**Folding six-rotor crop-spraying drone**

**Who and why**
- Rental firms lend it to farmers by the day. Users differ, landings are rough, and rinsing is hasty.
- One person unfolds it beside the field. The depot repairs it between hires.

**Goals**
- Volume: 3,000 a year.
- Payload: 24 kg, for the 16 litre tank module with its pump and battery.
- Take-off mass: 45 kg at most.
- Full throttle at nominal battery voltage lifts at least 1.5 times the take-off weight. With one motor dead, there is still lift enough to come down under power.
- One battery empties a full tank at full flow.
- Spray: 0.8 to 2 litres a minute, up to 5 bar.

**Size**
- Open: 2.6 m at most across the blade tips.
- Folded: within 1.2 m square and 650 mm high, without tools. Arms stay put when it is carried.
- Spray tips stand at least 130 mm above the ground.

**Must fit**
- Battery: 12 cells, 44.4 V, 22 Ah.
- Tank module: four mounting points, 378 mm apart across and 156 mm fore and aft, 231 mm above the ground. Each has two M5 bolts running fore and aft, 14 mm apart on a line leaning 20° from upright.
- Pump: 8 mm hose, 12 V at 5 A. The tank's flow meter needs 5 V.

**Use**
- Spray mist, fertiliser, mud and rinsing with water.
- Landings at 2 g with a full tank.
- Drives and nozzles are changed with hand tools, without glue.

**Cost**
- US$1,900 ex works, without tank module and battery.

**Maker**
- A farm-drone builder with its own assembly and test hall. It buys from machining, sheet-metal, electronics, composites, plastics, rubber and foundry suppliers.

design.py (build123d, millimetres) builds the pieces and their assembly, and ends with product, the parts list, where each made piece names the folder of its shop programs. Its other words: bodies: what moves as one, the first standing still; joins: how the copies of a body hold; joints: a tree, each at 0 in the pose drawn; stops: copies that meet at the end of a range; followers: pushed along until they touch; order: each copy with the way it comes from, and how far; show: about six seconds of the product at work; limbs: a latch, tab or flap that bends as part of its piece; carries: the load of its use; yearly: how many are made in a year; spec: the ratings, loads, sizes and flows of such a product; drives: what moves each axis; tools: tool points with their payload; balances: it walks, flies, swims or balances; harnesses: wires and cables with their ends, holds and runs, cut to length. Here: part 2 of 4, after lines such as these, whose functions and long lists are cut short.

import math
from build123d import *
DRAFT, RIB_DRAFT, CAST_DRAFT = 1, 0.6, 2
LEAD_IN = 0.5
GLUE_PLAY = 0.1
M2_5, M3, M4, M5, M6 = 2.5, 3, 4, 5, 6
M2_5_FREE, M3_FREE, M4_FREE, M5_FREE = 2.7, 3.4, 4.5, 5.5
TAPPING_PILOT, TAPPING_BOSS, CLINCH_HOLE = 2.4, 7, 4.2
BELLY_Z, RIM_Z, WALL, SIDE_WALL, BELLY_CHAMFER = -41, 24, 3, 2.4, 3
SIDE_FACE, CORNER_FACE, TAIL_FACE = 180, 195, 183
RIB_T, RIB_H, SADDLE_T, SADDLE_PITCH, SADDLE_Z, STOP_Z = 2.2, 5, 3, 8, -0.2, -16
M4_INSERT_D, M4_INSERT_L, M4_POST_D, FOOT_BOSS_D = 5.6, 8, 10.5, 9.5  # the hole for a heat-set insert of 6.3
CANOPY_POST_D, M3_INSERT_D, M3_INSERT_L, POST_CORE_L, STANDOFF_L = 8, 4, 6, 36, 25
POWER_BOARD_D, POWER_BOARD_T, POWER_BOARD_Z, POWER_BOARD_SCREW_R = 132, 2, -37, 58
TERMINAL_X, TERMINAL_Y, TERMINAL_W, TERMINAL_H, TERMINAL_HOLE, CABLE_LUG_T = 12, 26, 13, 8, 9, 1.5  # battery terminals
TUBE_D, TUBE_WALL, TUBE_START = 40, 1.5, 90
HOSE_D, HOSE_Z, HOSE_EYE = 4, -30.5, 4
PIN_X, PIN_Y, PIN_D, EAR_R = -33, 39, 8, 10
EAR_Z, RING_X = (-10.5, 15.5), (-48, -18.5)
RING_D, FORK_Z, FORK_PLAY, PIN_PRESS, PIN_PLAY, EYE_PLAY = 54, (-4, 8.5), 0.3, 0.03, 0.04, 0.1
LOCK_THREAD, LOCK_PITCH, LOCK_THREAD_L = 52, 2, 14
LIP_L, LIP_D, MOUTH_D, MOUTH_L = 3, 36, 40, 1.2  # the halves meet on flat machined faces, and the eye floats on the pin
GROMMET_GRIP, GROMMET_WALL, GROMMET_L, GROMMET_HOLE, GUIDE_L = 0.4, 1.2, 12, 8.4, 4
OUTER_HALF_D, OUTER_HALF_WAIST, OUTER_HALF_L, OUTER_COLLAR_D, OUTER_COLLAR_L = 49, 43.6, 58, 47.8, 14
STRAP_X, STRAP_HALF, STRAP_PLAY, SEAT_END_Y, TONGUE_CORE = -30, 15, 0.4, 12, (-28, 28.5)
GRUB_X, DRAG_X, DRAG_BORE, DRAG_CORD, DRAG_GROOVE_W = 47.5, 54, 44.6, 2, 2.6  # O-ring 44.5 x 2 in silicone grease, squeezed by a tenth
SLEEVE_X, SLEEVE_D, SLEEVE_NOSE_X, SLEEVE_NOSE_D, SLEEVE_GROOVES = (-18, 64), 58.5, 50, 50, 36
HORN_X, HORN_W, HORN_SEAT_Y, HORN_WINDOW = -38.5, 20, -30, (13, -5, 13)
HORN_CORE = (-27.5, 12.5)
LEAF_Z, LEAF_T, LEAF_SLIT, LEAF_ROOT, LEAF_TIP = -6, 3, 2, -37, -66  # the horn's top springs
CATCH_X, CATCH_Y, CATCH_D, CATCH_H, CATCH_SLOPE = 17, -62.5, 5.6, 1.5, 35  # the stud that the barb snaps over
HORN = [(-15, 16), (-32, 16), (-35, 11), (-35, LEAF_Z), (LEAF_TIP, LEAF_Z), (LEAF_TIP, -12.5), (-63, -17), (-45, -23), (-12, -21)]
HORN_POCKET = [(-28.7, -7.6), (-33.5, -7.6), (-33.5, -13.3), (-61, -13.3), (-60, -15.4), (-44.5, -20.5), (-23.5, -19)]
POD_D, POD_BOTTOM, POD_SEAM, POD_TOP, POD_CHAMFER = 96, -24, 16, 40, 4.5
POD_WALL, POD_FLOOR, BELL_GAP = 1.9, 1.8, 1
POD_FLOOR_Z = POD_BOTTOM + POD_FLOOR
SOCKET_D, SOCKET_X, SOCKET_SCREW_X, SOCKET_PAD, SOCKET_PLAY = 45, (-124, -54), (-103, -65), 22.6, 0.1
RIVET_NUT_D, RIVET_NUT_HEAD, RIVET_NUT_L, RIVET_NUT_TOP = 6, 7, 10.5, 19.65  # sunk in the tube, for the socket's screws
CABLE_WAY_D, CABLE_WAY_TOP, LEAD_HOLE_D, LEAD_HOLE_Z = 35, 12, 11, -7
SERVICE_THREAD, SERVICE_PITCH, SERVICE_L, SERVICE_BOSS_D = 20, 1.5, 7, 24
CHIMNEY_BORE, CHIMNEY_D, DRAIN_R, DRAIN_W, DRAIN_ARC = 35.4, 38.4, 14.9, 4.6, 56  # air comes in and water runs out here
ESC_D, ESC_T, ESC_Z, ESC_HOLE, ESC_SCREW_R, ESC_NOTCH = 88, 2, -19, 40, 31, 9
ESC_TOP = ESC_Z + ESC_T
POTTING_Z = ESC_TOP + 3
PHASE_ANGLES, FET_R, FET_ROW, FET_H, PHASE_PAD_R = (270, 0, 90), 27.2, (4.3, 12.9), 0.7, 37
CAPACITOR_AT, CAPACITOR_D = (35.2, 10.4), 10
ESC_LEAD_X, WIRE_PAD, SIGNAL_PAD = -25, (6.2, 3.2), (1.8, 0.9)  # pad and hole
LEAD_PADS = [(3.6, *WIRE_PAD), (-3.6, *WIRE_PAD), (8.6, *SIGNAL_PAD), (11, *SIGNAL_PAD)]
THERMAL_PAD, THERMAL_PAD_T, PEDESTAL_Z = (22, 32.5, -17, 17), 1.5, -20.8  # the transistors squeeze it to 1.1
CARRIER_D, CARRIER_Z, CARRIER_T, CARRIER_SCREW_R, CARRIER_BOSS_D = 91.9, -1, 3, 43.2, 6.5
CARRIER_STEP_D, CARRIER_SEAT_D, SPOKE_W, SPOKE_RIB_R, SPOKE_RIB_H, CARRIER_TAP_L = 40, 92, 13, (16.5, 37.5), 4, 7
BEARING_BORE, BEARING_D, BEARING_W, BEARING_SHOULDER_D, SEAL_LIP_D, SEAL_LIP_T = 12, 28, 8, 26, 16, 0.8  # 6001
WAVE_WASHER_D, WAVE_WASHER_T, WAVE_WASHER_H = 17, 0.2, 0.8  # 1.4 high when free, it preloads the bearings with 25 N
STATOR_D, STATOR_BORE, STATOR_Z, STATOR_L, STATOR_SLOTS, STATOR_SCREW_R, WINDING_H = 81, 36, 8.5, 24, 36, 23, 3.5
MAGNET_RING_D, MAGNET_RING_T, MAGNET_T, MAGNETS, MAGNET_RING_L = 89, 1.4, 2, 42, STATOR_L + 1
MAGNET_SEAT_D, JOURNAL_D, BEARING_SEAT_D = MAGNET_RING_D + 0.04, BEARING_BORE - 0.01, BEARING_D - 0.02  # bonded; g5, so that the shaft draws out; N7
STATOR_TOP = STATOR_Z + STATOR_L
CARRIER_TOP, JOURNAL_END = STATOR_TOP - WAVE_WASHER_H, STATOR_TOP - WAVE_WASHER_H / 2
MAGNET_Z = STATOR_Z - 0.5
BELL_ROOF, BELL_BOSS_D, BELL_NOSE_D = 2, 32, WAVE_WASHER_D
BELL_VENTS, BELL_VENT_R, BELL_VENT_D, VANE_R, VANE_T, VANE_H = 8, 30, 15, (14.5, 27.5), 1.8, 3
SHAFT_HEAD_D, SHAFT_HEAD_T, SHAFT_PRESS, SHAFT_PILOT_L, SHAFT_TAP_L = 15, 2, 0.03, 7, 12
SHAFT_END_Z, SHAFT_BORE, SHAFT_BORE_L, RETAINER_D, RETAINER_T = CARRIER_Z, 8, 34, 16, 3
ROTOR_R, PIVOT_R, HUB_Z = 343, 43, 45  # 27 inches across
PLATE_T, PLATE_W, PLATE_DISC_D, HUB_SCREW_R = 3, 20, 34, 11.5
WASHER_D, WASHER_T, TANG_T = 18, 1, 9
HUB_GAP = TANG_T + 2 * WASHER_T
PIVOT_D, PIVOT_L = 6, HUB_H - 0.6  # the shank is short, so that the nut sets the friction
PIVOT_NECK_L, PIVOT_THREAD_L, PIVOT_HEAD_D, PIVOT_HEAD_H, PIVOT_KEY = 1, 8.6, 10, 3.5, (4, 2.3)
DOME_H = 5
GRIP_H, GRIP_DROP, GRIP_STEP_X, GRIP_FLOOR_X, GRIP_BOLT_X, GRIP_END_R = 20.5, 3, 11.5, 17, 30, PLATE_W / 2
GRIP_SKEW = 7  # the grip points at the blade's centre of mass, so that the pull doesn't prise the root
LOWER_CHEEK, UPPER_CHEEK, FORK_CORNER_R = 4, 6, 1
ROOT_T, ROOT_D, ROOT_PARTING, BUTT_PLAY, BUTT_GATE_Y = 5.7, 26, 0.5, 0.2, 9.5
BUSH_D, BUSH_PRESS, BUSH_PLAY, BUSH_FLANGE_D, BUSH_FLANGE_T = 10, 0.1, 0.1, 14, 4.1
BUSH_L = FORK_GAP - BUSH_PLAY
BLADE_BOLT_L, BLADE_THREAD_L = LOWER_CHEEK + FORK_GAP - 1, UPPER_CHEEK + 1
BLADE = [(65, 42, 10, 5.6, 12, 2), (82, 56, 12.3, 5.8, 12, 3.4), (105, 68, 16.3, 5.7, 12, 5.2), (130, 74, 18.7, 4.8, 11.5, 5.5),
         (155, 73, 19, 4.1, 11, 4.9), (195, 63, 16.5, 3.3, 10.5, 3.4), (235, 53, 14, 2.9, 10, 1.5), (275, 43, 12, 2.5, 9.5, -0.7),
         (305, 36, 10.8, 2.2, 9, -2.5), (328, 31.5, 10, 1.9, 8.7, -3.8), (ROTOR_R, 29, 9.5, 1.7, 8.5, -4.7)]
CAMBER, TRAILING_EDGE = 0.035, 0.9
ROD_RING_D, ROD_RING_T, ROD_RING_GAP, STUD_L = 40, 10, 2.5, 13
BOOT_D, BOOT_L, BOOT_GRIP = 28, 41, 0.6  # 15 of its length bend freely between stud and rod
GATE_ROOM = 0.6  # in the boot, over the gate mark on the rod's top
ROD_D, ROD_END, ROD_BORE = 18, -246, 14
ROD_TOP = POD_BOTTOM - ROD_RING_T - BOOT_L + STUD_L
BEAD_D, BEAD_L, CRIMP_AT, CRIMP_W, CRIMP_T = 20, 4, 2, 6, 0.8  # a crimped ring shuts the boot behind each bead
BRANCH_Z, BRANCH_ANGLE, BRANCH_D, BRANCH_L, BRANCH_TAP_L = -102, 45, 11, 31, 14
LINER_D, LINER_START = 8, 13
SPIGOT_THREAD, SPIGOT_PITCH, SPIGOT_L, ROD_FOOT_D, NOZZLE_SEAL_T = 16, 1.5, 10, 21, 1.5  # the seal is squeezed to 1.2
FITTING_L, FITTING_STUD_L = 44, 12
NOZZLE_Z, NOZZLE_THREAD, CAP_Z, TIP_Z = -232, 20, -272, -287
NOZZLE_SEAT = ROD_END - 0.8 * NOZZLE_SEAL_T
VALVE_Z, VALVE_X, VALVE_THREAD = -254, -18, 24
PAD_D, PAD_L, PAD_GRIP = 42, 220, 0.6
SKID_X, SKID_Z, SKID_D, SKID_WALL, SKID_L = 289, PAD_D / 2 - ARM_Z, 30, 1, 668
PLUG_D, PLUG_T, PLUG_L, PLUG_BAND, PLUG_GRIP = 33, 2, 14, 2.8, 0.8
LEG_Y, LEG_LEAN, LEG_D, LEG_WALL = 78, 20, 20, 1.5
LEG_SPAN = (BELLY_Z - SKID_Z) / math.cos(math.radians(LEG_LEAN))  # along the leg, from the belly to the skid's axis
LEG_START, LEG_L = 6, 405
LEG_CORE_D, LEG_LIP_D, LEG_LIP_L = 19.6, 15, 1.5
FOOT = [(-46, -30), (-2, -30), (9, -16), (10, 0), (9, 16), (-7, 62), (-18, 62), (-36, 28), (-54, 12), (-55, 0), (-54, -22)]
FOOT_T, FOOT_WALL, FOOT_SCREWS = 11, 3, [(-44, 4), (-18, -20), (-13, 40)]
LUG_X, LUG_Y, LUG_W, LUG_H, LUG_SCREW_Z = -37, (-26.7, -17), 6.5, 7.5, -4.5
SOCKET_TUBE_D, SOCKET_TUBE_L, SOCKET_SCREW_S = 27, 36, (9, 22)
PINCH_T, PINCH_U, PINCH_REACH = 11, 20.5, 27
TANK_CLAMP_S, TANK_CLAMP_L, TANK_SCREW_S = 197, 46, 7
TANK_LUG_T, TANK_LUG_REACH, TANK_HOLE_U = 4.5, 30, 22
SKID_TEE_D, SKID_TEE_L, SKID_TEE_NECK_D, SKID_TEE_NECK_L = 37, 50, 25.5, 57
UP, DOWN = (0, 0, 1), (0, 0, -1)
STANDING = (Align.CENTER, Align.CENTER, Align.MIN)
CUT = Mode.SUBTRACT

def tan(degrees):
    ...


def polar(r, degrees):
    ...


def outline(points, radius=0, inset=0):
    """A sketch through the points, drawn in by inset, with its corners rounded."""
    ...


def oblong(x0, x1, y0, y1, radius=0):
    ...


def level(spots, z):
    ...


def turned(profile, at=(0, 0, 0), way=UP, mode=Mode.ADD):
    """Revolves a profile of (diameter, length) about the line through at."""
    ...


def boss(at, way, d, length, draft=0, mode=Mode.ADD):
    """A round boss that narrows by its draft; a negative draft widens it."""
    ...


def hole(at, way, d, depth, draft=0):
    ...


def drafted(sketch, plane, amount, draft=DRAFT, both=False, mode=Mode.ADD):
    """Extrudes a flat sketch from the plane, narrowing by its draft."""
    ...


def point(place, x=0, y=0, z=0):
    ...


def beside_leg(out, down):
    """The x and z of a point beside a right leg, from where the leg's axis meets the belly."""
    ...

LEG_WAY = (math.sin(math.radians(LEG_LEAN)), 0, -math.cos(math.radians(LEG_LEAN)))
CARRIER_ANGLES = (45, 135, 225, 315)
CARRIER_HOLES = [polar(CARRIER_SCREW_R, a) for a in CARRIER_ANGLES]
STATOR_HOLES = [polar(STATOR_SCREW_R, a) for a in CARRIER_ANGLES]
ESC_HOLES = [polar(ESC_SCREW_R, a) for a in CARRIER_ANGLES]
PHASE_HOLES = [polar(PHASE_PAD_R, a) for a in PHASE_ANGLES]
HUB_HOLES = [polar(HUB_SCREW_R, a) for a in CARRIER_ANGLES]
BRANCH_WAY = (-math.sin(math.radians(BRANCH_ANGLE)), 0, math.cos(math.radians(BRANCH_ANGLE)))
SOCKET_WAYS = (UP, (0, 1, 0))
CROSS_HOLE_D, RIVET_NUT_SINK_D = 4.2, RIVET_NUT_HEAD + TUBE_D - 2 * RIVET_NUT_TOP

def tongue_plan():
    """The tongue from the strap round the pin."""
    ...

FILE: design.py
def make_outer_hinge(stock=0):
    """The swinging half of a fold, under the lock sleeve. With stock it is the casting."""
    bore, collar, groove = TUBE_D + GLUE_PLAY, OUTER_HALF_L - OUTER_COLLAR_L, DRAG_GROOVE_W / 2
    with BuildPart() as half:
        drafted(tongue_plan(), Plane.XY, FORK_Z[1] - FORK_PLAY, both=True)
        split(bisect_by=Plane.XY.offset(FORK_Z[0] + FORK_PLAY))
        hole((*TONGUE_CORE, FORK_Z[1]), DOWN, 5, FORK_Z[1], 3)
        with BuildPart():
            boss((STRAP_X, 0, 0), (1, 0, 0), OUTER_HALF_D, -STRAP_X)
            drafted(oblong(STRAP_X, 1, 0, OUTER_HALF_D), Plane.XY, STRAP_HALF, CAST_DRAFT, both=True, mode=Mode.INTERSECT)
        turned([(LIP_D, 0), (OUTER_HALF_D, 0), (OUTER_HALF_D, 7), (OUTER_HALF_WAIST, 11), (OUTER_HALF_WAIST, collar - 3),
                (OUTER_COLLAR_D, collar), (OUTER_COLLAR_D, DRAG_X - groove - 0.1), (DRAG_BORE, DRAG_X - groove), (DRAG_BORE, DRAG_X + groove),
                (OUTER_COLLAR_D, DRAG_X + groove + 0.1), (OUTER_COLLAR_D, OUTER_HALF_L - LEAD_IN), (OUTER_COLLAR_D - 2 * LEAD_IN, OUTER_HALF_L),
                (LIP_D, OUTER_HALF_L)], way=(1, 0, 0))
        if stock:
            with BuildPart():
                turned([(0, 0), (OUTER_HALF_D, 0), (OUTER_HALF_D - 0.2, stock), (LIP_D, 2 * stock), (0, 2 * stock)], way=(-1, 0, 0))
                split(bisect_by=Plane.XZ.offset(-SEAT_END_Y))
        hole((MOUTH_L, 0, 0), (-1, 0, 0), TUBE_D + STRAP_PLAY, -RING_X[0], -RIB_DRAFT)
        if stock:
            hole((OUTER_HALF_L, 0, 0), (-1, 0, 0), bore - stock, OUTER_HALF_L - LIP_L - stock, 1.3)
            for way in (UP, DOWN):
                hole((PIN_X, PIN_Y, 0), way, PIN_D - 4 * stock, EAR_Z[1], -3)
        else:
            turned([(0, LIP_L), (bore, LIP_L), (bore, OUTER_HALF_L - LEAD_IN), (bore + 2 * LEAD_IN, OUTER_HALF_L), (0, OUTER_HALF_L)], way=(1, 0, 0), mode=CUT)
            hole((PIN_X, PIN_Y, EAR_Z[1]), DOWN, PIN_D + EYE_PLAY, EAR_Z[1] - EAR_Z[0])
            hole((GRUB_X, 0, 0), UP, M4, RING_D)
    return half.part


GROMMET_D = LIP_D + GROMMET_GRIP
GROMMET_BORE = GROMMET_D - 2 * GROMMET_WALL
GROMMET_RIM = [(GROMMET_BORE, 0.6), (GROMMET_BORE + 1, -0.5), (GROMMET_BORE + 3, 0.2 - MOUTH_L), (MOUTH_D - 0.4, 0.2 - MOUTH_L), (MOUTH_D - 0.4, 0),
               (GROMMET_D, 0), (GROMMET_D, LIP_L - MOUTH_L), (GROMMET_D - 0.4, GUIDE_L)]
GROMMET_ROOM = [(GROMMET_HOLE, GROMMET_L + 4), (GROMMET_HOLE, GROMMET_L + 1), (GROMMET_HOLE + 2, GROMMET_L - 0.4), (GROMMET_HOLE + 6.4, GROMMET_L - GROMMET_WALL),
                (GROMMET_BORE - 0.4, GUIDE_L - 0.6)]


def grommet_slit():
    with BuildPart() as slit:
        drafted(oblong(0, MOUTH_D / 2 + 1, -0.5, 0.5), Plane.XY.offset(-MOUTH_L), MOUTH_L + GROMMET_ROOM[0][1], RIB_DRAFT)
    return slit.part


def make_lead_grommet():
    """Lines the inner half's mouth and grips the arm's lead behind the fold. It is slit, so that the lead can be laid in."""
    neck = GROMMET_HOLE + 2 * GROMMET_WALL
    with BuildPart() as grommet:
        turned(GROMMET_RIM + [(neck + 5, GROMMET_L), (neck + 0.2, GROMMET_L + 1), (neck, GROMMET_ROOM[0][1])] + GROMMET_ROOM)
        add(grommet_slit(), mode=CUT)
    return grommet.part


def make_lead_guide():
    """Lines the outer half's mouth, where the lead slides out and in."""
    with BuildPart() as guide:
        turned(GROMMET_RIM + [(GROMMET_BORE - 0.4, GUIDE_L)])
    return guide.part


LOCK_MINOR_D, LOCK_THREAD_END, LOCK_BORE_END = 49.9, 1, 10


def make_lock_sleeve(threaded=True):
    """Screws onto the inner half and draws the outer half against it; its axis is z."""
    mouth, end = SLEEVE_X
    cored = lambda z: (OUTER_COLLAR_D + 0.35 + 2 * (OUTER_HALF_L - z) * tan(0.55), z)
    bore = [(LOCK_THREAD + 1.4, mouth), (LOCK_THREAD, mouth + 1.4)]
    if threaded:
        bore += [(LOCK_THREAD, LOCK_THREAD_END), (LOCK_MINOR_D, LOCK_THREAD_END), (LOCK_MINOR_D, LOCK_BORE_END), cored(LOCK_BORE_END)]
    else:
        bore += [cored(mouth + 2.6)]
    bore += [cored(OUTER_HALF_L), (TUBE_D + 0.8, OUTER_HALF_L), (TUBE_D + 0.6, end)]
    with BuildPart() as sleeve:
        narrow = SLEEVE_D - 2 * (SLEEVE_NOSE_X - mouth) * tan(RIB_DRAFT)
        turned(bore + [(SLEEVE_NOSE_D, end), (SLEEVE_NOSE_D + 3.5, end - 3), (narrow, SLEEVE_NOSE_X), (SLEEVE_D, mouth)])
        with BuildPart(mode=Mode.PRIVATE) as groove:
            drafted(oblong(narrow / 2 - 1.1, SLEEVE_D, -1.4, 1.4), Plane((0, 0, end), x_dir=(1, 0, 0), z_dir=DOWN), end - mouth - 4, RIB_DRAFT)
        with PolarLocations(0, SLEEVE_GROOVES, 5):
            add(groove.part, mode=CUT)
    return sleeve.part


def horn_window():
    wide, low, high = HORN_WINDOW
    with BuildPart() as window:
        drafted(oblong(-wide / 2, wide / 2, low, high, 2), Plane((HORN_W / 2, HORN_SEAT_Y - 8, 0), x_dir=(-1, 0, 0), z_dir=(0, 1, 0)), 8)
    return window.part


def make_stowing_horn():
    """The rest beside each fold. The neighbouring arm folds against it, and snaps over the stud on its sprung top."""
    parting, slit_top = Plane.YZ.offset(CATCH_X), LEAF_Z - LEAF_T
    with BuildPart() as horn:
        drafted(outline(HORN, 1), parting, CATCH_X, RIB_DRAFT, both=True)
        split(bisect_by=Plane.YZ.offset(HORN_W), keep=Keep.BOTTOM)
        fillet(horn.faces().sort_by(Axis.X)[-1].edges(), 0.8)
        for way in (1, -1):
            hole((CATCH_X, 0, 0), (way, 0, 0), RING_D, HORN_W, -RIB_DRAFT)
        drafted(oblong(LEAF_TIP - 2, LEAF_ROOT, slit_top - LEAF_SLIT, slit_top, 0.9), parting, HORN_W, -RIB_DRAFT, both=True, mode=CUT)
        boss((CATCH_X, CATCH_Y, LEAF_Z), UP, CATCH_D, CATCH_H, 90 - CATCH_SLOPE)
        boss((CATCH_X, CATCH_Y, LEAF_Z), DOWN, CATCH_D, CATCH_H)
        drafted(outline(HORN_POCKET, 0.6), Plane.YZ, HORN_W - 2.5, mode=CUT)
        hole((0, *HORN_CORE), (1, 0, 0), 2.6, HORN_W - 5, DRAFT)
        add(horn_window(), mode=CUT)
        hole((HORN_W / 2, HORN_SEAT_Y, 0), (0, 1, 0), M4_FREE, 6)
    return horn.part


# Motor pod
def pod_room():
    """The inside of the motor base, without its bosses."""
    top = POD_D - 2 * POD_WALL
    low = top - 2 * (POD_SEAM - POD_FLOOR_Z - 3) * tan(DRAFT)
    return [(0, POD_FLOOR_Z), (low - 6, POD_FLOOR_Z), (low, POD_FLOOR_Z + 3), (top, POD_SEAM), (0, POD_SEAM)]


def pod_hollow(stock=0):
    """The room in the motor base, between the carrier's bosses and the transistors' pedestals."""
    half, floor = CARRIER_BOSS_D / 2 + (CARRIER_Z - POD_FLOOR_Z) * tan(DRAFT), Plane.XY.offset(POD_FLOOR_Z)
    with BuildPart() as room:
        turned(pod_room())
        for a in CARRIER_ANGLES:
            drafted(Rot(0, 0, a) * oblong(CARRIER_SCREW_R - half, POD_D, -half, half, half - 0.2), floor, CARRIER_Z + stock - POD_FLOOR_Z, mode=CUT)
        for a in PHASE_ANGLES:
            drafted(Rot(0, 0, a) * oblong(*THERMAL_PAD, 1), floor, PEDESTAL_Z - POD_FLOOR_Z, 3, mode=CUT)
    return room.part


def cable_way():
    """Hollows the socket's root. The cup's wall stays, with a hole for the lead."""
    with BuildSketch() as section:
        Circle(CABLE_WAY_D / 2)
        add(oblong(-CABLE_WAY_D, CABLE_WAY_D, CABLE_WAY_TOP, CABLE_WAY_D), mode=CUT)
    with BuildPart() as way:
        drafted(section.sketch, Plane.YZ.offset(SOCKET_X[1] - 2), 17, 3)
        hole((0, 0, POD_BOTTOM), UP, POD_D - 1, POD_D)
        boss((SOCKET_X[1], 0, LEAD_HOLE_Z), (1, 0, 0), LEAD_HOLE_D + 1, 10, 3)
    return way.part


def make_motor_base(stock=0):
    """The cup under the motor, with its tube socket. With stock it is the casting."""
    bore, (mouth, stop) = TUBE_D + SOCKET_PLAY, SOCKET_X
    low = POD_D + 2 * (POD_BOTTOM + POD_CHAMFER) * tan(DRAFT)
    with BuildSketch() as drain:
        with BuildLine(mode=Mode.PRIVATE) as middle:
            CenterArc((0, 0), DRAIN_R, -DRAIN_ARC / 2, DRAIN_ARC)
        SlotArc(middle.edge(), DRAIN_W)
    with BuildPart() as base:
        turned([(0, mouth), (SOCKET_D - 1, mouth), (SOCKET_D, mouth + 0.5), (SOCKET_D, -POD_D / 3), (0, -POD_D / 3)], way=(1, 0, 0))
        hole((0, 0, POD_SEAM), UP, POD_D + 2 * BELL_GAP, SOCKET_D, -3)
        turned([(0, POD_BOTTOM), (low - 2 * POD_CHAMFER, POD_BOTTOM), (low, POD_BOTTOM + POD_CHAMFER), (POD_D, 0),
                (POD_D - 2 * POD_SEAM * tan(DRAFT), POD_SEAM), (0, POD_SEAM)])
        for x in SOCKET_SCREW_X:
            for way in SOCKET_WAYS:
                boss(Vector(x, 0, 0) + Vector(way) * SOCKET_PAD, -Vector(way), 9, 2, -30)
        add([pod_hollow(stock), cable_way()], mode=CUT)
        # the chimney keeps the potting from the drains, and the boss in it takes the rod ring
        turned([(CHIMNEY_BORE - 0.6, POD_FLOOR_Z), (CHIMNEY_D + 0.6, POD_FLOOR_Z), (CHIMNEY_D, POTTING_Z), (CHIMNEY_BORE, POTTING_Z)])
        boss((0, 0, POD_BOTTOM + SERVICE_L), DOWN, SERVICE_BOSS_D, SERVICE_L - 1, -3)
        for a in CARRIER_ANGLES:
            drafted(Rot(0, 0, a) * drain.sketch, Plane.XY.offset(POD_BOTTOM), POD_FLOOR, 3, mode=CUT)
        if stock:
            hole((mouth, 0, 0), (1, 0, 0), bore - stock, stop - mouth - stock, 1.2)
            hole((0, 0, POD_BOTTOM), UP, SERVICE_THREAD - 2.5, SERVICE_L, 4)
        else:
            turned([(0, mouth), (bore + 2 * LEAD_IN, mouth), (bore, mouth + LEAD_IN), (bore, stop), (0, stop)], way=(1, 0, 0), mode=CUT)
            hole((0, 0, POD_BOTTOM), UP, SERVICE_THREAD, SERVICE_L)
            for way in SOCKET_WAYS:
                hole([(x, 0, 0) for x in SOCKET_SCREW_X], way, CROSS_HOLE_D, SOCKET_D)
            hole((0, 0, CARRIER_Z), UP, CARRIER_SEAT_D, POD_SEAM - CARRIER_Z)
            hole(level(CARRIER_HOLES, CARRIER_Z), DOWN, M2_5, 6.5)
            hole(level(CARRIER_HOLES, CARRIER_Z), DOWN, 2.05, 8)
    return base.part


def make_speed_controller():
    with BuildPart() as board:
        with BuildSketch():
            Circle(ESC_D / 2)
            Circle(ESC_HOLE / 2, mode=CUT)
            with Locations(*CARRIER_HOLES):
                Circle(ESC_NOTCH / 2, mode=CUT)
            with Locations(*ESC_HOLES):
                Circle(3.2 / 2, mode=CUT)
        extrude(amount=ESC_T)
        hole(level(PHASE_HOLES, 0), UP, WIRE_PAD[1], ESC_T)
        for y, _, d in LEAD_PADS:
            hole((ESC_LEAD_X, y, 0), UP, d, ESC_T)
    return board.part


def make_thermal_pad():
    """Lies between the metal cans of one phase's four transistors and their pedestal."""
    with BuildPart() as pad:
        extrude(oblong(*THERMAL_PAD, 1), THERMAL_PAD_T)
    return pad.part


def make_potting():
    """Soft silicone, poured over the speed controller up to the chimney's rim, so that water runs off it into the drains."""
    with BuildPart() as potting:
        add(pod_hollow())
        split(bisect_by=Plane.XY.offset(POTTING_Z), keep=Keep.BOTTOM)
        turned([(0, POD_FLOOR_Z), (CHIMNEY_D + 0.6, POD_FLOOR_Z), (CHIMNEY_D, POTTING_Z), (0, POTTING_Z)], mode=CUT)
        add(Pos(0, 0, ESC_Z) * ring(ESC_D, ESC_HOLE, ESC_T), mode=CUT)
        hole(level(ESC_HOLES, ESC_Z - 1.7), UP, CARRIER_BOSS_D + 0.2, POTTING_Z - POD_FLOOR_Z)
        for a in PHASE_ANGLES:
            extrude(Rot(0, 0, a) * Pos(0, 0, PEDESTAL_Z) * oblong(*THERMAL_PAD), ESC_Z - PEDESTAL_Z, mode=CUT)
            hole([tuple(point(Rot(0, 0, a), CAPACITOR_AT[0], side * CAPACITOR_AT[1], ESC_TOP)) for side in (1, -1)], UP, CAPACITOR_D, POTTING_Z - ESC_TOP)
    return potting.part


def make_stator_carrier(stock=0):
    """A hub for stator and bearings on four spokes, whose legs hold the speed controller down on its pads. With stock it is the casting."""
    deck, top, hub = CARRIER_Z + CARRIER_T, CARRIER_TOP + stock, STATOR_BORE - 0.04
    lower, upper, mouth = CARRIER_Z + BEARING_W, CARRIER_TOP - BEARING_W, BEARING_D + 2 * LEAD_IN
    step = [(CARRIER_STEP_D + 0.6, CARRIER_Z), (CARRIER_STEP_D, STATOR_Z + stock)]
    hanging = Plane((0, 0, CARRIER_Z), x_dir=(1, 0, 0), z_dir=DOWN)
    with BuildPart() as carrier:
        for a in CARRIER_ANGLES:
            drafted(Rot(0, 0, a) * oblong(SPOKE_RIB_R[0], POD_D / 2, -SPOKE_W / 2, SPOKE_W / 2), Plane.XY.offset(CARRIER_Z), CARRIER_T, CAST_DRAFT)
            drafted(Rot(0, 0, a) * oblong(*SPOKE_RIB_R, -RIB_T / 2, RIB_T / 2), hanging, SPOKE_RIB_H, CAST_DRAFT)
            if stock:
                drafted(Rot(0, 0, a) * oblong(SPOKE_RIB_R[1] + 1.5, POD_D / 2, -SPOKE_W / 2, SPOKE_W / 2), hanging, stock, CAST_DRAFT)
        boss((0, 0, deck), DOWN, CARRIER_D + 2 * stock, POD_D, mode=Mode.INTERSECT)
        if stock:
            turned(step + [(STATOR_BORE + 3 * stock, STATOR_Z + stock), (STATOR_BORE + stock, top), (BEARING_SHOULDER_D - 5 * stock, top), (BEARING_SHOULDER_D - stock, CARRIER_Z)])
        else:
            turned(step + [(hub, STATOR_Z), (hub, top - LEAD_IN), (STATOR_BORE - 2 * LEAD_IN, top), (mouth, top), (BEARING_SEAT_D, top - LEAD_IN), (BEARING_SEAT_D, upper),
                           (BEARING_SHOULDER_D, upper), (BEARING_SHOULDER_D, lower), (BEARING_SEAT_D, lower), (BEARING_SEAT_D, CARRIER_Z + LEAD_IN), (mouth, CARRIER_Z)])
        boss(level(STATOR_HOLES, STATOR_Z + stock), DOWN, CARRIER_BOSS_D, STATOR_Z + stock - deck, -CAST_DRAFT)
        boss(level(ESC_HOLES, ESC_TOP - stock), UP, CARRIER_BOSS_D, CARRIER_Z - ESC_TOP + stock, -1.5)
        if not stock:
            hole(level(CARRIER_HOLES, CARRIER_Z), UP, M2_5_FREE, CARRIER_T)
            for spots, way in ((level(STATOR_HOLES, STATOR_Z), DOWN), (level(ESC_HOLES, ESC_TOP), UP)):
                hole(spots, way, M3, CARRIER_TAP_L)
                hole(spots, way, 2.5, CARRIER_TAP_L + 1)
    return carrier.part


def ring(outside, inside, length):
    with BuildPart() as piece:
        Cylinder(outside / 2, length, align=STANDING)
        Hole(inside / 2)
    return piece.part


def make_retainer():
    return ring(RETAINER_D, M5_FREE, RETAINER_T)


def bell_profile(stock=0):
    rim, roof, seat = POD_SEAM + BELL_GAP - stock, POD_TOP - BELL_ROOF, MAGNET_Z + MAGNET_RING_L - stock
    nose, lean = STATOR_TOP - stock, 2 * stock
    inside = [(BELL_NOSE_D, nose), (BELL_NOSE_D + 1, roof - 1), (BELL_NOSE_D + 3, roof), (MAGNET_RING_D - 3, roof),
              (MAGNET_RING_D - 2, seat), (MAGNET_SEAT_D - stock - 1.3 * lean, seat), (MAGNET_SEAT_D - stock, rim + LEAD_IN), (MAGNET_RING_D + 1 - 2 * stock, rim)]
    outside = [(POD_D + stock + lean, rim), (POD_D + stock, POD_TOP - 2 + lean), (POD_D - 4 + 2 * lean, POD_TOP + stock),
               (BELL_BOSS_D + 3 * stock, POD_TOP + stock), (BELL_BOSS_D + 2 * stock, HUB_Z + stock)]
    if stock:
        return inside + outside + [(BEARING_BORE - 2.5, HUB_Z + stock), (BEARING_BORE - 1, nose)]
    head = SHAFT_HEAD_D + 0.2
    return inside + outside + [(head, HUB_Z), (head, HUB_Z - SHAFT_HEAD_T), (BEARING_BORE, HUB_Z - SHAFT_HEAD_T), (BEARING_BORE, nose)]


def make_bell(stock=0):
    """The rotor's cap, which carries the magnets and the propeller; vanes under its roof fan the winding. With stock it is the casting.
    With magnets and shaft it is balanced to G6.3, by putty under the roof."""
    with BuildPart() as bell:
        turned(bell_profile(stock))
        for k in range(BELL_VENTS):
            hole((*polar(BELL_VENT_R, (k + 0.5) * 360 / BELL_VENTS), POD_TOP - BELL_ROOF), UP, BELL_VENT_D, 2 * BELL_ROOF, 5)
            drafted(Rot(0, 0, k * 360 / BELL_VENTS) * oblong(*VANE_R, -VANE_T / 2, VANE_T / 2), Plane((0, 0, POD_TOP - BELL_ROOF), z_dir=DOWN), VANE_H, 3)
        if not stock:
            with Locations(*HUB_HOLES):
                Hole(M4 / 2)
    return bell.part


SHAFT_PROFILE = [(BEARING_BORE - 1, SHAFT_END_Z), (JOURNAL_D, SHAFT_END_Z + LEAD_IN), (JOURNAL_D, JOURNAL_END), (BEARING_BORE + SHAFT_PRESS, STATOR_TOP),
                 (BEARING_BORE + SHAFT_PRESS, HUB_Z - SHAFT_HEAD_T), (SHAFT_HEAD_D, HUB_Z - SHAFT_HEAD_T), (SHAFT_HEAD_D, HUB_Z - 0.2),
                 (BEARING_BORE - 0.05, HUB_Z - 0.2), (BEARING_BORE - 0.05, HUB_Z + SHAFT_PILOT_L - LEAD_IN), (BEARING_BORE - 1, HUB_Z + SHAFT_PILOT_L)]


def make_rotor_shaft():
    with BuildPart() as shaft:
        turned([(0, SHAFT_END_Z), *SHAFT_PROFILE, (0, HUB_Z + SHAFT_PILOT_L)])
        hole((0, 0, SHAFT_END_Z), UP, M5, SHAFT_TAP_L)
        hole((0, 0, SHAFT_END_Z), UP, 4.2, SHAFT_TAP_L + 3)
        hole((0, 0, HUB_Z + SHAFT_PILOT_L), DOWN, SHAFT_BORE, SHAFT_BORE_L)
    return shaft.part


# Propeller
def make_hub_plate():
    with BuildPart() as plate:
        with BuildSketch() as shape:
            SlotCenterToCenter(2 * PIVOT_R, PLATE_W)
            Circle(PLATE_DISC_D / 2)
            fillet([v for v in shape.vertices() if abs(v.X) < PLATE_DISC_D / 2], 6)
        extrude(amount=PLATE_T)
        Hole(BEARING_BORE / 2)
        with Locations((-PIVOT_R, 0), (PIVOT_R, 0)):
            Hole(PIVOT_D / 2)
        with Locations(*HUB_HOLES):
            Hole(M4_FREE / 2)
    return plate.part


HUB_CORE_D, HUB_CORE_RECESS, HUB_POCKET_D = 32, 8, 6.5
HUB_POCKETS = [polar(11, a) for a in (0, 90, 180, 270)]
HUB_CORE_PROFILE = [(HUB_CORE_D, 0), (HUB_CORE_D, HUB_GAP), (BEARING_BORE - 0.1, HUB_GAP), (BEARING_BORE - 0.1, HUB_GAP + PLATE_T + DOME_H - 2),
                    (BEARING_BORE - 5, HUB_GAP + PLATE_T + DOME_H)]


def make_hub_core():
    """Spaces the hub plates and centres the upper one."""
    with BuildPart() as core:
        turned([(0, 0), *HUB_CORE_PROFILE, (0, HUB_CORE_PROFILE[-1][1])])
        hole((0, 0, 0), UP, BEARING_BORE + 0.1, HUB_CORE_RECESS)
        hole(level(HUB_POCKETS, 0), UP, HUB_POCKET_D, HUB_GAP)
        with Locations(*HUB_HOLES):
            Hole(M4_FREE / 2)
    return core.part


def shank_bolt(length, size, thread_l):
    """A hardened bolt with a ground shank; the face under its head lies on z = 0."""
    shank, neck, end = PIVOT_D - PIN_PLAY, length + PIVOT_NECK_L, length + thread_l
    with BuildPart() as bolt:
        turned([(0, -end), (size, -end), (size, -neck), (0.9 * size, -neck), (0.9 * size, -length), (shank, -length),
                (shank, 0), (PIVOT_HEAD_D, 0), (PIVOT_HEAD_D, PIVOT_HEAD_H), (0, PIVOT_HEAD_H)])
        key_socket(PIVOT_HEAD_H, *PIVOT_KEY)
    return bolt.part


def make_pivot_bolt():
    return shank_bolt(PIVOT_L, M5, PIVOT_THREAD_L)


def make_blade_bolt():
    return shank_bolt(BLADE_BOLT_L, M6, BLADE_THREAD_L)


BUSH_PROFILE = [(BUSH_D - 0.6, 0), (BUSH_D, 0.3), (BUSH_D, BUSH_L - BUSH_FLANGE_T), (BUSH_FLANGE_D, BUSH_L - BUSH_FLANGE_T), (BUSH_FLANGE_D, BUSH_L)]


def make_blade_bush():
    """Pressed into the blade's root, it spreads the bolt's load and sets the play in the fork."""
    with BuildPart() as bush:
        turned([(PIVOT_D, 0), *BUSH_PROFILE, (PIVOT_D, BUSH_L)])
    return bush.part


def grip_section(stock=0):
    """With stock it is the extruded profile."""
    back, front, floor = -PLATE_W / 2 - stock, GRIP_BOLT_X + GRIP_END_R + stock, GRIP_FLOOR_X + stock
    low, high = LOWER_CHEEK + stock, GRIP_H - UPPER_CHEEK - stock
    return [(back, GRIP_DROP), (GRIP_STEP_X, GRIP_DROP), (GRIP_STEP_X, 0), (front, 0), (front, low), (floor, low), (floor, high), (front, high),
            (front, GRIP_H), (GRIP_STEP_X, GRIP_H), (GRIP_STEP_X, GRIP_DROP + TANG_T), (back, GRIP_DROP + TANG_T)]


def make_blade_grip():
    """Turns between the hub plates; its fork holds the blade in line with the tang."""
    with BuildSketch(Plane.XZ) as section:
        add(outline(grip_section()))
        fillet([v for v in section.vertices() if abs(v.X - GRIP_FLOOR_X) < 0.1], FORK_CORNER_R)
    with BuildPart() as grip:
        extrude(section.sketch, PLATE_W / 2, both=True)
        with BuildSketch():
            with Locations((GRIP_BOLT_X / 2, 0)):
                SlotCenterToCenter(GRIP_BOLT_X, PLATE_W)
        extrude(amount=GRIP_H, mode=Mode.INTERSECT)
        Hole(PIVOT_D / 2)
        hole((GRIP_BOLT_X, 0, 0), UP, PIVOT_D, LOWER_CHEEK)
        hole((GRIP_BOLT_X, 0, GRIP_H), DOWN, M6, UPPER_CHEEK)
    return grip.part


def blade_point(row, along, side):
    """A point of a clockwise blade's section: along the chord from 0 to 1, on the upper (1) or lower (-1) side or between (0)."""
    radius, chord, pitch, thick, ahead, above = row
    half = thick * 1.3 * math.sqrt(along) * (1 - along) + TRAILING_EDGE / 2 * along
    back, up = chord * along, 4 * CAMBER * chord * along * (1 - along) + side * half
    cos, sin = polar(1, pitch)
    return Vector(radius - PIVOT_R, back * cos + up * sin - ahead, above + up * cos - back * sin) - Vector(polar(GRIP_BOLT_X, GRIP_SKEW))


def make_clockwise_blade():
    """About the middle of its root bolt; the leading edge is toward -y."""
    stations = (1, 0.8, 0.55, 0.33, 0.16, 0.06, 0.015)
    with BuildPart() as blade:
        sections = []
        for row in BLADE:
            points = [blade_point(row, t, 1) for t in stations] + [blade_point(row, 0, 0)] + [blade_point(row, t, -1) for t in stations[::-1]]
            knots = [-math.sqrt(t) for t in stations] + [0] + [math.sqrt(t) for t in stations[::-1]]
            sections.append(Face(Wire([Edge.make_spline(points, parameters=knots), Edge.make_line(points[-1], points[0])])))
        loft(sections)
        butt, skew = GRIP_FLOOR_X - GRIP_BOLT_X + BUTT_PLAY, Rot(0, 0, GRIP_SKEW)
        with BuildSketch() as plan_form:
            Circle(ROOT_D / 2)
            add(oblong(butt, 0, -ROOT_D / 2, ROOT_D / 2))
            add(oblong(-PLATE_W, butt, -PLATE_W, PLATE_W), mode=CUT)
            add(Pos(butt, BUTT_GATE_Y - 0.5) * Rot(0, 0, -GRIP_SKEW) * oblong(-1, 0, 0, PLATE_W), mode=CUT)
        root = skew * plan_form.sketch
        extrude(Plane.XY.offset(-ROOT_T / 2) * root, ROOT_T / 2 + ROOT_PARTING)
        drafted(root, Plane.XY.offset(ROOT_PARTING), ROOT_T / 2 - ROOT_PARTING, 3)
        with BuildSketch(Plane.XY.offset(ROOT_T / 2), Plane.XY.offset(-ROOT_T / 2 - GRIP_H)) as cheeks:
            with Locations(skew * Pos(-PLATE_W / 2, 0)):
                SlotCenterToCenter(PLATE_W, PLATE_W + 1)
        extrude(cheeks.sketch, GRIP_H, mode=CUT)
        hole((0, 0, -GRIP_H), UP, BUSH_D - BUSH_PRESS, 2 * GRIP_H)
    return blade.part


def make_anticlockwise_blade():
    with BuildPart() as blade:
        add(make_clockwise_blade())
        mirror(about=Plane.XZ, mode=Mode.REPLACE)
    return blade.part


# Drop rod
BEADED_END = [(ROD_D - 1, 0), (BEAD_D, BEAD_L / 2), (ROD_D, BEAD_L), (ROD_D, STUD_L)]  # the rod's top and the stud, from the tip
STUD_END = -ROD_RING_T - STUD_L
ROD_RING_STUD = [(d, STUD_END + z) for d, z in BEADED_END] + [(ROD_RING_D - 4, -ROD_RING_T), (ROD_RING_D, 2 - ROD_RING_T)]
ROD_RING_NECK_D, ROD_RING_NECK_L, ROD_RING_BORE_END = SERVICE_THREAD - 2.2, 2.5, SERVICE_L - 1


def make_rod_ring():
    """Plugs the motor base's service hole, shields its drains from the spray, and carries the boot on a beaded stud."""
    with BuildPart() as piece:
        turned([(0, STUD_END), *ROD_RING_STUD, (ROD_RING_D, -ROD_RING_GAP), (SERVICE_BOSS_D, -ROD_RING_GAP), (SERVICE_BOSS_D, 0), (ROD_RING_NECK_D, 0),
                (ROD_RING_NECK_D, ROD_RING_NECK_L), (SERVICE_THREAD, ROD_RING_NECK_L), (SERVICE_THREAD, SERVICE_L), (SERVICE_THREAD - 2, SERVICE_L + 1), (0, SERVICE_L + 1)])
        hole((0, 0, STUD_END), UP, ROD_BORE, ROD_RING_BORE_END - STUD_END)
    return piece.part


CRIMP_Z = (-CRIMP_AT - CRIMP_W, CRIMP_AT - BOOT_L)


def make_rod_boot():
    """Holds the rod, yields between stud and rod when the nozzle strikes something, and springs back."""
    bore, crest = ROD_D - BOOT_GRIP, BEAD_L / 2
    socket = [(0, 0), (bore, 0), (bore, crest - 0.5), (bore + 1.2, crest), (bore, crest + 0.5), (bore, STUD_L), (0, STUD_L)]
    with BuildPart() as boot:
        boss((0, 0, 0), DOWN, BOOT_D, BOOT_L)
        fillet(boot.edges().sort_by(Axis.Z)[0], 1)
        hole((0, 0, 0), DOWN, ROD_BORE, BOOT_L)
        turned(socket, (0, 0, -STUD_L), UP, CUT)
        turned(socket, (0, 0, STUD_L - BOOT_L), DOWN, CUT)
        hole((0, 0, STUD_L - BOOT_L), UP, bore, GATE_ROOM)
        add([Pos(0, 0, z) * ring(BOOT_D + 1, BOOT_D - 2 * CRIMP_T + 0.3, CRIMP_W) for z in CRIMP_Z], mode=CUT)
    return boot.part

ROD_WEB_Z = BRANCH_Z + 12  # a web shuts the rod above its branch


def make_drop_rod(drilled=True):
    """About the point where its branch meets its axis. The nozzle screws into its foot."""
    foot, top = ROD_END - BRANCH_Z, ROD_TOP - BRANCH_Z
    with BuildPart() as rod:
        turned([(0, 0), *BEADED_END[:3], (ROD_D, ROD_TOP - NOZZLE_Z), (ROD_FOOT_D, ROD_TOP - NOZZLE_Z + 1), (ROD_FOOT_D, top - foot), (0, top - foot)], (0, 0, top), DOWN)
        boss((0, 0, 0), BRANCH_WAY, BRANCH_D, BRANCH_L - 1.5)
        hole((0, 0, foot), UP, SPIGOT_THREAD - SPIGOT_PITCH, ROD_WEB_Z - ROD_END, 0.5)
        hole((0, 0, top), DOWN, ROD_BORE - 0.5, ROD_TOP - ROD_WEB_Z - WALL, DRAFT)
        hole(Vector(BRANCH_WAY) * LINER_START, BRANCH_WAY, LINER_D, BRANCH_L)
        if drilled:
            hole((0, 0, 0), BRANCH_WAY, HOSE_D, LINER_START)
            hole((0, 0, foot), UP, SPIGOT_THREAD, SPIGOT_L + 1)
    return rod.part


def make_branch_liner():
    """Cores the rod's branch and fuses with it in the mould, which has no slanting slide."""
    with BuildPart() as liner:
        turned([(M5, LINER_START), (LINER_D, LINER_START), (LINER_D, BRANCH_L), (M5, BRANCH_L)])
        hole((0, 0, BRANCH_L), DOWN, M6, BRANCH_TAP_L)
    return liner.part


# Landing gear
def pinch_slit(length):
    """The slit of a leg clamp, from z = 0 upward; it narrows by its draft."""
    with BuildPart() as slit:
        drafted(oblong(0, PINCH_REACH + 6, -1.1, 1.1), Plane.XY, length, RIB_DRAFT)
    return slit.part


def socket_slit():
    return Rot(0, -LEG_LEAN, 0) * Pos(0, 0, -SOCKET_TUBE_L) * pinch_slit(SOCKET_TUBE_L + LEG_START)


def foot_pocket():
    """Hollows a leg socket's foot from above, along the leg, and leaves a cored boss at each screw and a rib that backs the gusset."""
    floor = Pos(Vector(LEG_WAY) * (FOOT_T - FOOT_WALL) / -LEG_WAY[2])
    shift, taper = floor.position.X, 0.25
    rim = [(x - shift if 1 <= k <= 5 else x, y) for k, (x, y) in enumerate(FOOT)]
    slot = lambda x, y, wide: oblong(x - 2 * shift - wide / 2, x + wide / 2, y - wide / 2, y + wide / 2, wide / 2 - 0.3)
    walls = [outline(rim, inset=FOOT_WALL), floor * outline(rim, inset=FOOT_WALL + taper)]
    bosses = [[slot(x, y, FOOT_BOSS_D), floor * slot(x, y, FOOT_BOSS_D + taper)] for x, y in FOOT_SCREWS]
    cores = [[slot(x, y, M4_FREE + 2 * taper), floor * slot(x, y, M4_FREE + taper)] for x, y in FOOT_SCREWS]
    rib = lambda wide: oblong(min(FOOT)[0], 0, -wide / 2, wide / 2)
    with BuildPart() as pocket:
        loft(walls)
        loft([rib(RIB_T), floor * rib(RIB_T + taper)], mode=CUT)
        hole(Vector(LEG_WAY) * -LEG_START, LEG_WAY, SOCKET_TUBE_D - 1.5, 2 * FOOT_T, -DRAFT)
        for outside, inside in zip(bosses, cores):
            loft(outside, mode=CUT)
            loft(inside)
    return pocket.part


def make_right_leg_socket(drilled=True):
    """About the point where the leg's axis meets the belly."""
    front, back = FOOT[0][1], FOOT[5][1]
    ear = [(6, -1), (17, -1), (19.5, 4), beside_leg(PINCH_REACH, 5.6), beside_leg(PINCH_REACH, 27), beside_leg(LEG_D / 2, SOCKET_TUBE_L - 1)]
    with BuildPart() as socket:
        extrude(outline(FOOT), -FOOT_T)
        sole = [(front, 0), (front, -FOOT_T - front * tan(RIB_DRAFT)), (0, -FOOT_T), (back, -FOOT_T + back * tan(RIB_DRAFT)), (back, 0)]
        extrude(Plane.YZ * outline(sole), SIDE_FACE, both=True, mode=Mode.INTERSECT)
        boss(Vector(LEG_WAY) * -LEG_START, LEG_WAY, SOCKET_TUBE_D, SOCKET_TUBE_L + LEG_START)
        split(bisect_by=Plane.XY, keep=Keep.BOTTOM)
        drafted(outline(ear, 1.5), Plane.XZ, PINCH_T / 2, both=True)
        drafted(outline([(-30, -FOOT_T + 2), (-23, -23), beside_leg(-LEG_D / 2 - 1, 21), (-4, -FOOT_T + 2)], 1), Plane.XZ, 2, both=True)
        add(foot_pocket(), mode=CUT)
        lip, mouth = LEG_START - LEG_LIP_L, LEG_D + 2 * LEAD_IN
        wide, narrow = (LEG_D, LEG_D) if drilled else (LEG_CORE_D, LEG_CORE_D - 0.6)
        turned([(0, -LEG_START), (LEG_LIP_D - 0.4, -LEG_START), (LEG_LIP_D, lip), (narrow, LEG_START), (wide, SOCKET_TUBE_L - (mouth - wide) / 2),
                (mouth, SOCKET_TUBE_L), (0, SOCKET_TUBE_L)], way=LEG_WAY, mode=CUT)
        add(socket_slit(), mode=CUT)
        for down in SOCKET_SCREW_S:
            x, z = beside_leg(PINCH_U, down)
            hole((x, -PINCH_T, z), (0, 1, 0), M4_FREE, 2 * PINCH_T)
        hole((LUG_X, front, LUG_SCREW_Z), (0, 1, 0), M3_FREE, 2 * FOOT_WALL)
        if drilled:
            hole(level(FOOT_SCREWS, 0), DOWN, M4_FREE, FOOT_T)
    return socket.part


def make_left_leg_socket(drilled=True):
    with BuildPart() as socket:
        add(make_right_leg_socket(drilled))
        mirror(about=Plane.YZ, mode=Mode.REPLACE)
    return socket.part


def make_leg():
    return ring(LEG_D, LEG_D - 2 * LEG_WALL, LEG_L)


def make_tank_clamp(drilled=True):
    """A slit collar, with a lug on its inner side for the tank's M5 bolts."""
    half = TANK_CLAMP_L / 2
    with BuildPart() as clamp:
        Cylinder(SOCKET_TUBE_D / 2, TANK_CLAMP_L)
        chamfer(clamp.edges().filter_by(GeomType.CIRCLE), 0.8)
        drafted(outline([(8, -half + 2), (PINCH_REACH, -12), (PINCH_REACH, 12), (8, half - 2)], 2), Plane.XZ, PINCH_T / 2, both=True)
        drafted(outline([(-8, -half + 1), (-TANK_LUG_REACH, -12), (-TANK_LUG_REACH, 12), (-8, half - 1)], 2), Plane.XZ, TANK_LUG_T / 2, both=True)
        hole((0, 0, -half), UP, LEG_CORE_D, TANK_CLAMP_L, RIB_DRAFT)
        if drilled:
            Hole(LEG_D / 2)
        add(Pos(0, 0, -half) * pinch_slit(TANK_CLAMP_L), mode=CUT)
        for z in (-TANK_SCREW_S, TANK_SCREW_S):
            hole((PINCH_U, -PINCH_T, z), (0, 1, 0), M4_FREE, 2 * PINCH_T)
            hole((-TANK_HOLE_U, -PINCH_T, z), (0, 1, 0), M5_FREE, 2 * PINCH_T)
    return clamp.part


SKID_TEE_BORE = [(SKID_D + 0.6, -SKID_TEE_L / 2), (SKID_D + GLUE_PLAY, 0), (SKID_D + 0.6, SKID_TEE_L / 2)]
SKID_TEE_SEAT = LEG_SPAN - LEG_START - LEG_L


def make_skid_tee():
    with BuildPart() as tee:
        boss((0, -SKID_TEE_L / 2, 0), (0, 1, 0), SKID_TEE_D, SKID_TEE_L)
        boss((0, 0, 0), UP, SKID_TEE_NECK_D, SKID_TEE_NECK_L)
        chamfer(tee.edges().filter_by(GeomType.CIRCLE), 0.6)
        turned([(0, -SKID_TEE_L / 2), *SKID_TEE_BORE, (0, SKID_TEE_L / 2)], way=(0, 1, 0), mode=CUT)
        hole((0, 0, SKID_TEE_SEAT), UP, LEG_D + GLUE_PLAY, SKID_TEE_NECK_L, -0.55)
    return tee.part


def make_skid():
    return ring(SKID_D, SKID_D - 2 * SKID_WALL, SKID_L)


def make_skid_pad():
    return ring(PAD_D, SKID_D - PAD_GRIP, PAD_L)


PLUG_SHANK_D = SKID_D - 2 * SKID_WALL + PLUG_GRIP
PLUG_ROOM = [(0, 0), (PLUG_SHANK_D - 5.6, 0), (PLUG_SHANK_D - 5, -PLUG_L)]


def make_skid_plug():
    with BuildPart() as plug:
        turned(PLUG_ROOM + [(PLUG_SHANK_D - PLUG_GRIP - 0.3, -PLUG_L), (PLUG_SHANK_D, -PLUG_BAND), (PLUG_SHANK_D, 0), (PLUG_D, 0), (PLUG_D - 0.1, PLUG_T - 0.7),
                            (PLUG_D - 1.5, PLUG_T), (0, PLUG_T)])
    return plug.part


# Bought parts
def key_socket(z, across, depth):
    extrude(Plane.XY.offset(z) * outline([polar(across / math.sqrt(3), 60 * k) for k in range(6)]), -depth, mode=CUT)


def hexagon(z, across, height):
    extrude(Plane.XY.offset(z) * outline([polar(across / math.sqrt(3), 60 * k) for k in range(6)]), height)


def make_button_screw(d, length):
    """ISO 7380."""
    with BuildPart() as screw:
        with BuildSketch(Plane.XZ):
            with BuildLine():
                Polyline((0.4 * d, 0.55 * d), (0, 0.55 * d), (0, -length), (0.4 * d, -length), (d / 2, 0.1 * d - length), (d / 2, 0), (0.95 * d, 0), (0.95 * d, 0.08 * d))
                ThreePointArc((0.95 * d, 0.08 * d), (0.71 * d, 0.36 * d), (0.4 * d, 0.55 * d))
            make_face()
        revolve(axis=Axis.Z)
        key_socket(0.55 * d, 0.5 * d + 0.5, 0.35 * d)
    return screw.part


def make_cap_screw(d, length):
    """ISO 4762."""
    head, key = {M2_5: (4.5, 2), M4: (7, 3), M5: (8.5, 4)}[d]
    with BuildPart() as screw:
        turned([(0, -length), (d, -length), (d, 0), (head, 0), (head, d), (0, d)])
        key_socket(d, key, d / 2)
    return screw.part


def make_tapping_screw(length):
    with BuildPart() as screw:
        turned([(0, -length), (0.6, -length), (2.9, 2.3 - length), (2.9, 0), (5.5, 0), (5.5, 1.4), (3.6, 2.4), (0, 2.4)])
        with Locations((0, 0, 2.4)):
            Box(3, 0.6, 2, mode=CUT)
            Box(0.6, 3, 2, mode=CUT)
    return screw.part


def make_set_screw(d, length):
    with BuildPart() as screw:
        boss((0, 0, 0), DOWN, d, length)
        key_socket(0, d / 2, d / 2)
    return screw.part


def make_dowel(d, length):
    """ISO 2338."""
    with BuildPart() as dowel:
        Cylinder(d / 2, length, align=STANDING)
        chamfer(dowel.edges().filter_by(GeomType.CIRCLE), d / 10)
    return dowel.part


def make_o_ring(bore, cord):
    with BuildPart() as seal:
        Torus((bore + cord) / 2, cord / 2)
    return seal.part


def make_wave_washer():
    """Three waves, at their working height."""
    rise = (WAVE_WASHER_H - WAVE_WASHER_T) / 2
    rims = [Edge.make_spline([(*polar(d / 2, a), rise + polar(rise, 3 * a)[0]) for a in range(0, 360, 10)], periodic=True) for d in (BEARING_BORE + 0.2, WAVE_WASHER_D)]
    with BuildPart() as washer:
        extrude(Face.make_surface_from_curves(*rims), WAVE_WASHER_T, dir=UP)
    return washer.part


def make_rivet_nut():
    """With a small countersunk head, as it is before it is set."""
    with BuildPart() as nut:
        turned([(4.7, 0), (RIVET_NUT_HEAD, 0), (RIVET_NUT_D, -0.5), (RIVET_NUT_D, -RIVET_NUT_L), (M4, -RIVET_NUT_L), (M4, -4.5), (4.7, -4.5)])
    return nut.part


def make_battery_terminal():
    """A tapped brass block; its spigot is soldered into the board."""
    with BuildPart() as terminal:
        Box(TERMINAL_W, TERMINAL_W, TERMINAL_H, align=STANDING)
        boss((0, 0, 0), DOWN, TERMINAL_HOLE - 0.2, POWER_BOARD_T)
        Hole(M6 / 2)
    return terminal.part


def make_nut(d, across, height, collar=0):
    with BuildPart() as nut:
        hexagon(0, across, height)
        if collar:
            boss((0, 0, height), UP, across - 0.4, collar, 15)
        Hole(d / 2)
    return nut.part


def make_insert(d, outside, length):
    """A heat-set insert, drawn at the size of its hole; its knurl melts into the wall."""
    with BuildPart() as insert:
        turned([(d, 0), (outside, 0), (outside, -length), (d, -length)])
    return insert.part


def make_clinch_nut():
    with BuildPart() as nut:
        turned([(M3, -0.9), (CLINCH_HOLE, -0.9), (CLINCH_HOLE, 0), (6.3, 0), (6.3, 1.5), (M3, 1.5)])
    return nut.part


def make_standoff(length):
    with BuildPart() as standoff:
        hexagon(0, 5.5, length)
        boss((0, 0, 0), DOWN, M3, M3_INSERT_L)
        hole((0, 0, length), DOWN, M3, 9)
    return standoff.part


YOKE_D, TOOTH_W, COIL_W = 58, 1.8, 4.4


def make_stator():
    with BuildPart() as stator:
        with BuildSketch():
            Circle(STATOR_D / 2)
            Circle(STATOR_D / 2 - 1, mode=CUT)
            with PolarLocations(STATOR_D / 2, STATOR_SLOTS, 180 / STATOR_SLOTS):
                Rectangle(4, 1.8, mode=CUT)
            with PolarLocations((STATOR_D + YOKE_D) / 4 - 0.5, STATOR_SLOTS):
                Rectangle((STATOR_D - YOKE_D) / 2, TOOTH_W)
            Circle(YOKE_D / 2)
            Circle(STATOR_BORE / 2, mode=CUT)
            for start in (-15, 15):
                with PolarLocations(STATOR_SCREW_R, 4, start):
                    RectangleRounded(7, 9, 2, mode=CUT)
            with Locations(*STATOR_HOLES):
                Circle(M3_FREE / 2, mode=CUT)
        extrude(amount=STATOR_L)
    return stator.part


def make_winding():
    """A coil on each tooth, joined by the ring from which the three phase leads leave."""
    with BuildPart() as coil:
        with BuildSketch(Plane.YZ.offset(YOKE_D / 2)):
            add(oblong(-COIL_W / 2, COIL_W / 2, -WINDING_H, STATOR_L + WINDING_H))
            add(oblong(-TOOTH_W / 2, TOOTH_W / 2, 0, STATOR_L), mode=CUT)
        extrude(amount=(STATOR_D - YOKE_D) / 2 - 1.5)
    with BuildPart() as winding:
        turned([(YOKE_D - 3, -WINDING_H), (YOKE_D + 2, -WINDING_H), (YOKE_D + 2, -1), (YOKE_D - 3, -1)])
        with PolarLocations(0, STATOR_SLOTS):
            add(coil.part)
    return winding.part


def make_magnet_ring():
    with BuildPart() as rotor:
        with BuildSketch():
            Circle(MAGNET_RING_D / 2)
            Circle(MAGNET_RING_D / 2 - MAGNET_RING_T, mode=CUT)
            with PolarLocations(MAGNET_RING_D / 2 - MAGNET_RING_T - MAGNET_T / 2, MAGNETS):
                Rectangle(MAGNET_T, 5)
        extrude(amount=MAGNET_RING_L)
    return rotor.part


def make_bearing_ring(outside, inside):
    """The outer ring is drawn with its balls and seals, whose lips run in the inner ring's rebates."""
    with BuildPart() as race:
        add(ring(outside, inside, BEARING_W))
        chamfer([e for e in race.edges().filter_by(GeomType.CIRCLE) if round(2 * e.radius) in (BEARING_BORE, BEARING_D)], 0.3)
        with Locations(Plane.XY, Plane((0, 0, BEARING_W), z_dir=DOWN)):
            if outside == BEARING_D:
                add(Pos(0, 0, SEAL_LIP_T / 2 - 0.03) * ring(inside, SEAL_LIP_D + 0.06, SEAL_LIP_T / 2))
            else:
                add(ring(outside, SEAL_LIP_D, SEAL_LIP_T), mode=CUT)
    return race.part


def make_pod_grommet():
    """Its groove lies about z = 0."""
    half = [(GROMMET_HOLE, 2.8), (LEAD_HOLE_D + 1.5, 2.8), (LEAD_HOLE_D + 2.6, 1.3), (LEAD_HOLE_D + 0.6, 1.3)]
    with BuildPart() as grommet:
        turned(half + [(d, -z) for d, z in reversed(half)])
    return grommet.part


def make_fitting_core():
    with BuildPart() as core:
        turned([(2.5, -FITTING_STUD_L), (M6, -FITTING_STUD_L), (M6, 0), (12, 0), (15, 3), (15, 6), (9, 6), (9, 38), (12, 38), (12, FITTING_L - 1), (10, FITTING_L),
                (HOSE_D + 0.1, FITTING_L), (HOSE_D + 0.1, 30), (2.5, 30)])
    return core.part


def make_fitting_grip():
    with BuildPart() as grip:
        with BuildSketch(Plane.XZ):
            with BuildLine():
                Polyline((10, 10), (10, 7), (9, 6), (4.5, 6), (4.5, 38), (9, 38), (10, 37), (10, 34))
                ThreePointArc((10, 34), (6.8, 22), (10, 10))
            make_face()
        revolve(axis=Axis.Z)
    return grip.part


def make_nozzle_body():
    """Liquid passes from the rod through the drip valve's chamber down to the strainer."""
    seat, valve, neck, end = NOZZLE_SEAT - NOZZLE_Z, VALVE_Z - NOZZLE_Z, CAP_Z - NOZZLE_Z, TIP_Z + 1 - NOZZLE_Z
    with BuildPart() as body:
        turned([(0, 0), (27, 0), (28, -1), (28, seat), (25, seat - 1), (25, neck + 0.3), (NOZZLE_THREAD, neck + 0.3), (NOZZLE_THREAD, end), (0, end)])
        turned([(0, 0), (16, 0), (16, 15), (VALVE_THREAD, 17), (VALVE_THREAD, 26), (15, 26), (15, 22), (0, 22)], (0, 0, valve), (-1, 0, 0))
        hole((0, 0, 0), DOWN, ROD_FOOT_D + 0.4, -seat)
        boss((0, 0, seat), UP, SPIGOT_THREAD, SPIGOT_L)
        hole((0, 0, 0), DOWN, 8, -valve - 2)
        hole((0, 0, end), UP, 12, valve - 2 - end)
        for z in (valve + 4, valve - 4):
            hole((0, 0, z), (-1, 0, 0), 3.5, 24)
    return body.part


def make_valve_knob():
    with BuildPart() as knob:
        turned([(VALVE_THREAD, 0), (31, 0), (31, 11), (26, 13), (25, 21), (12, 32), (7, 32), (7, 30), (0, 30), (0, 8), (VALVE_THREAD, 8)])
        with BuildSketch():
            with PolarLocations(16, 8):
                RectangleRounded(5, 4.5, 1.5)
        extrude(amount=11)
    return knob.part


def make_nozzle_cap():
    seat = TIP_Z - CAP_Z - 2
    with BuildPart() as cap:
        turned([(NOZZLE_THREAD, 0), (29, 0), (30, -1), (30, -17), (24, -19), (23, -27), (21, -28), (12.4, -28), (12.4, seat), (NOZZLE_THREAD, seat)])
        with BuildSketch(Plane.XY.offset(-2)):
            with PolarLocations(15, 8, 22.5):
                Circle(1.5)
        extrude(amount=-15)
        with BuildSketch(Plane.XY.offset(-8)):
            with PolarLocations(16.5, 2):
                RectangleRounded(6, 6, 1.5)
        extrude(amount=-7)
    return cap.part
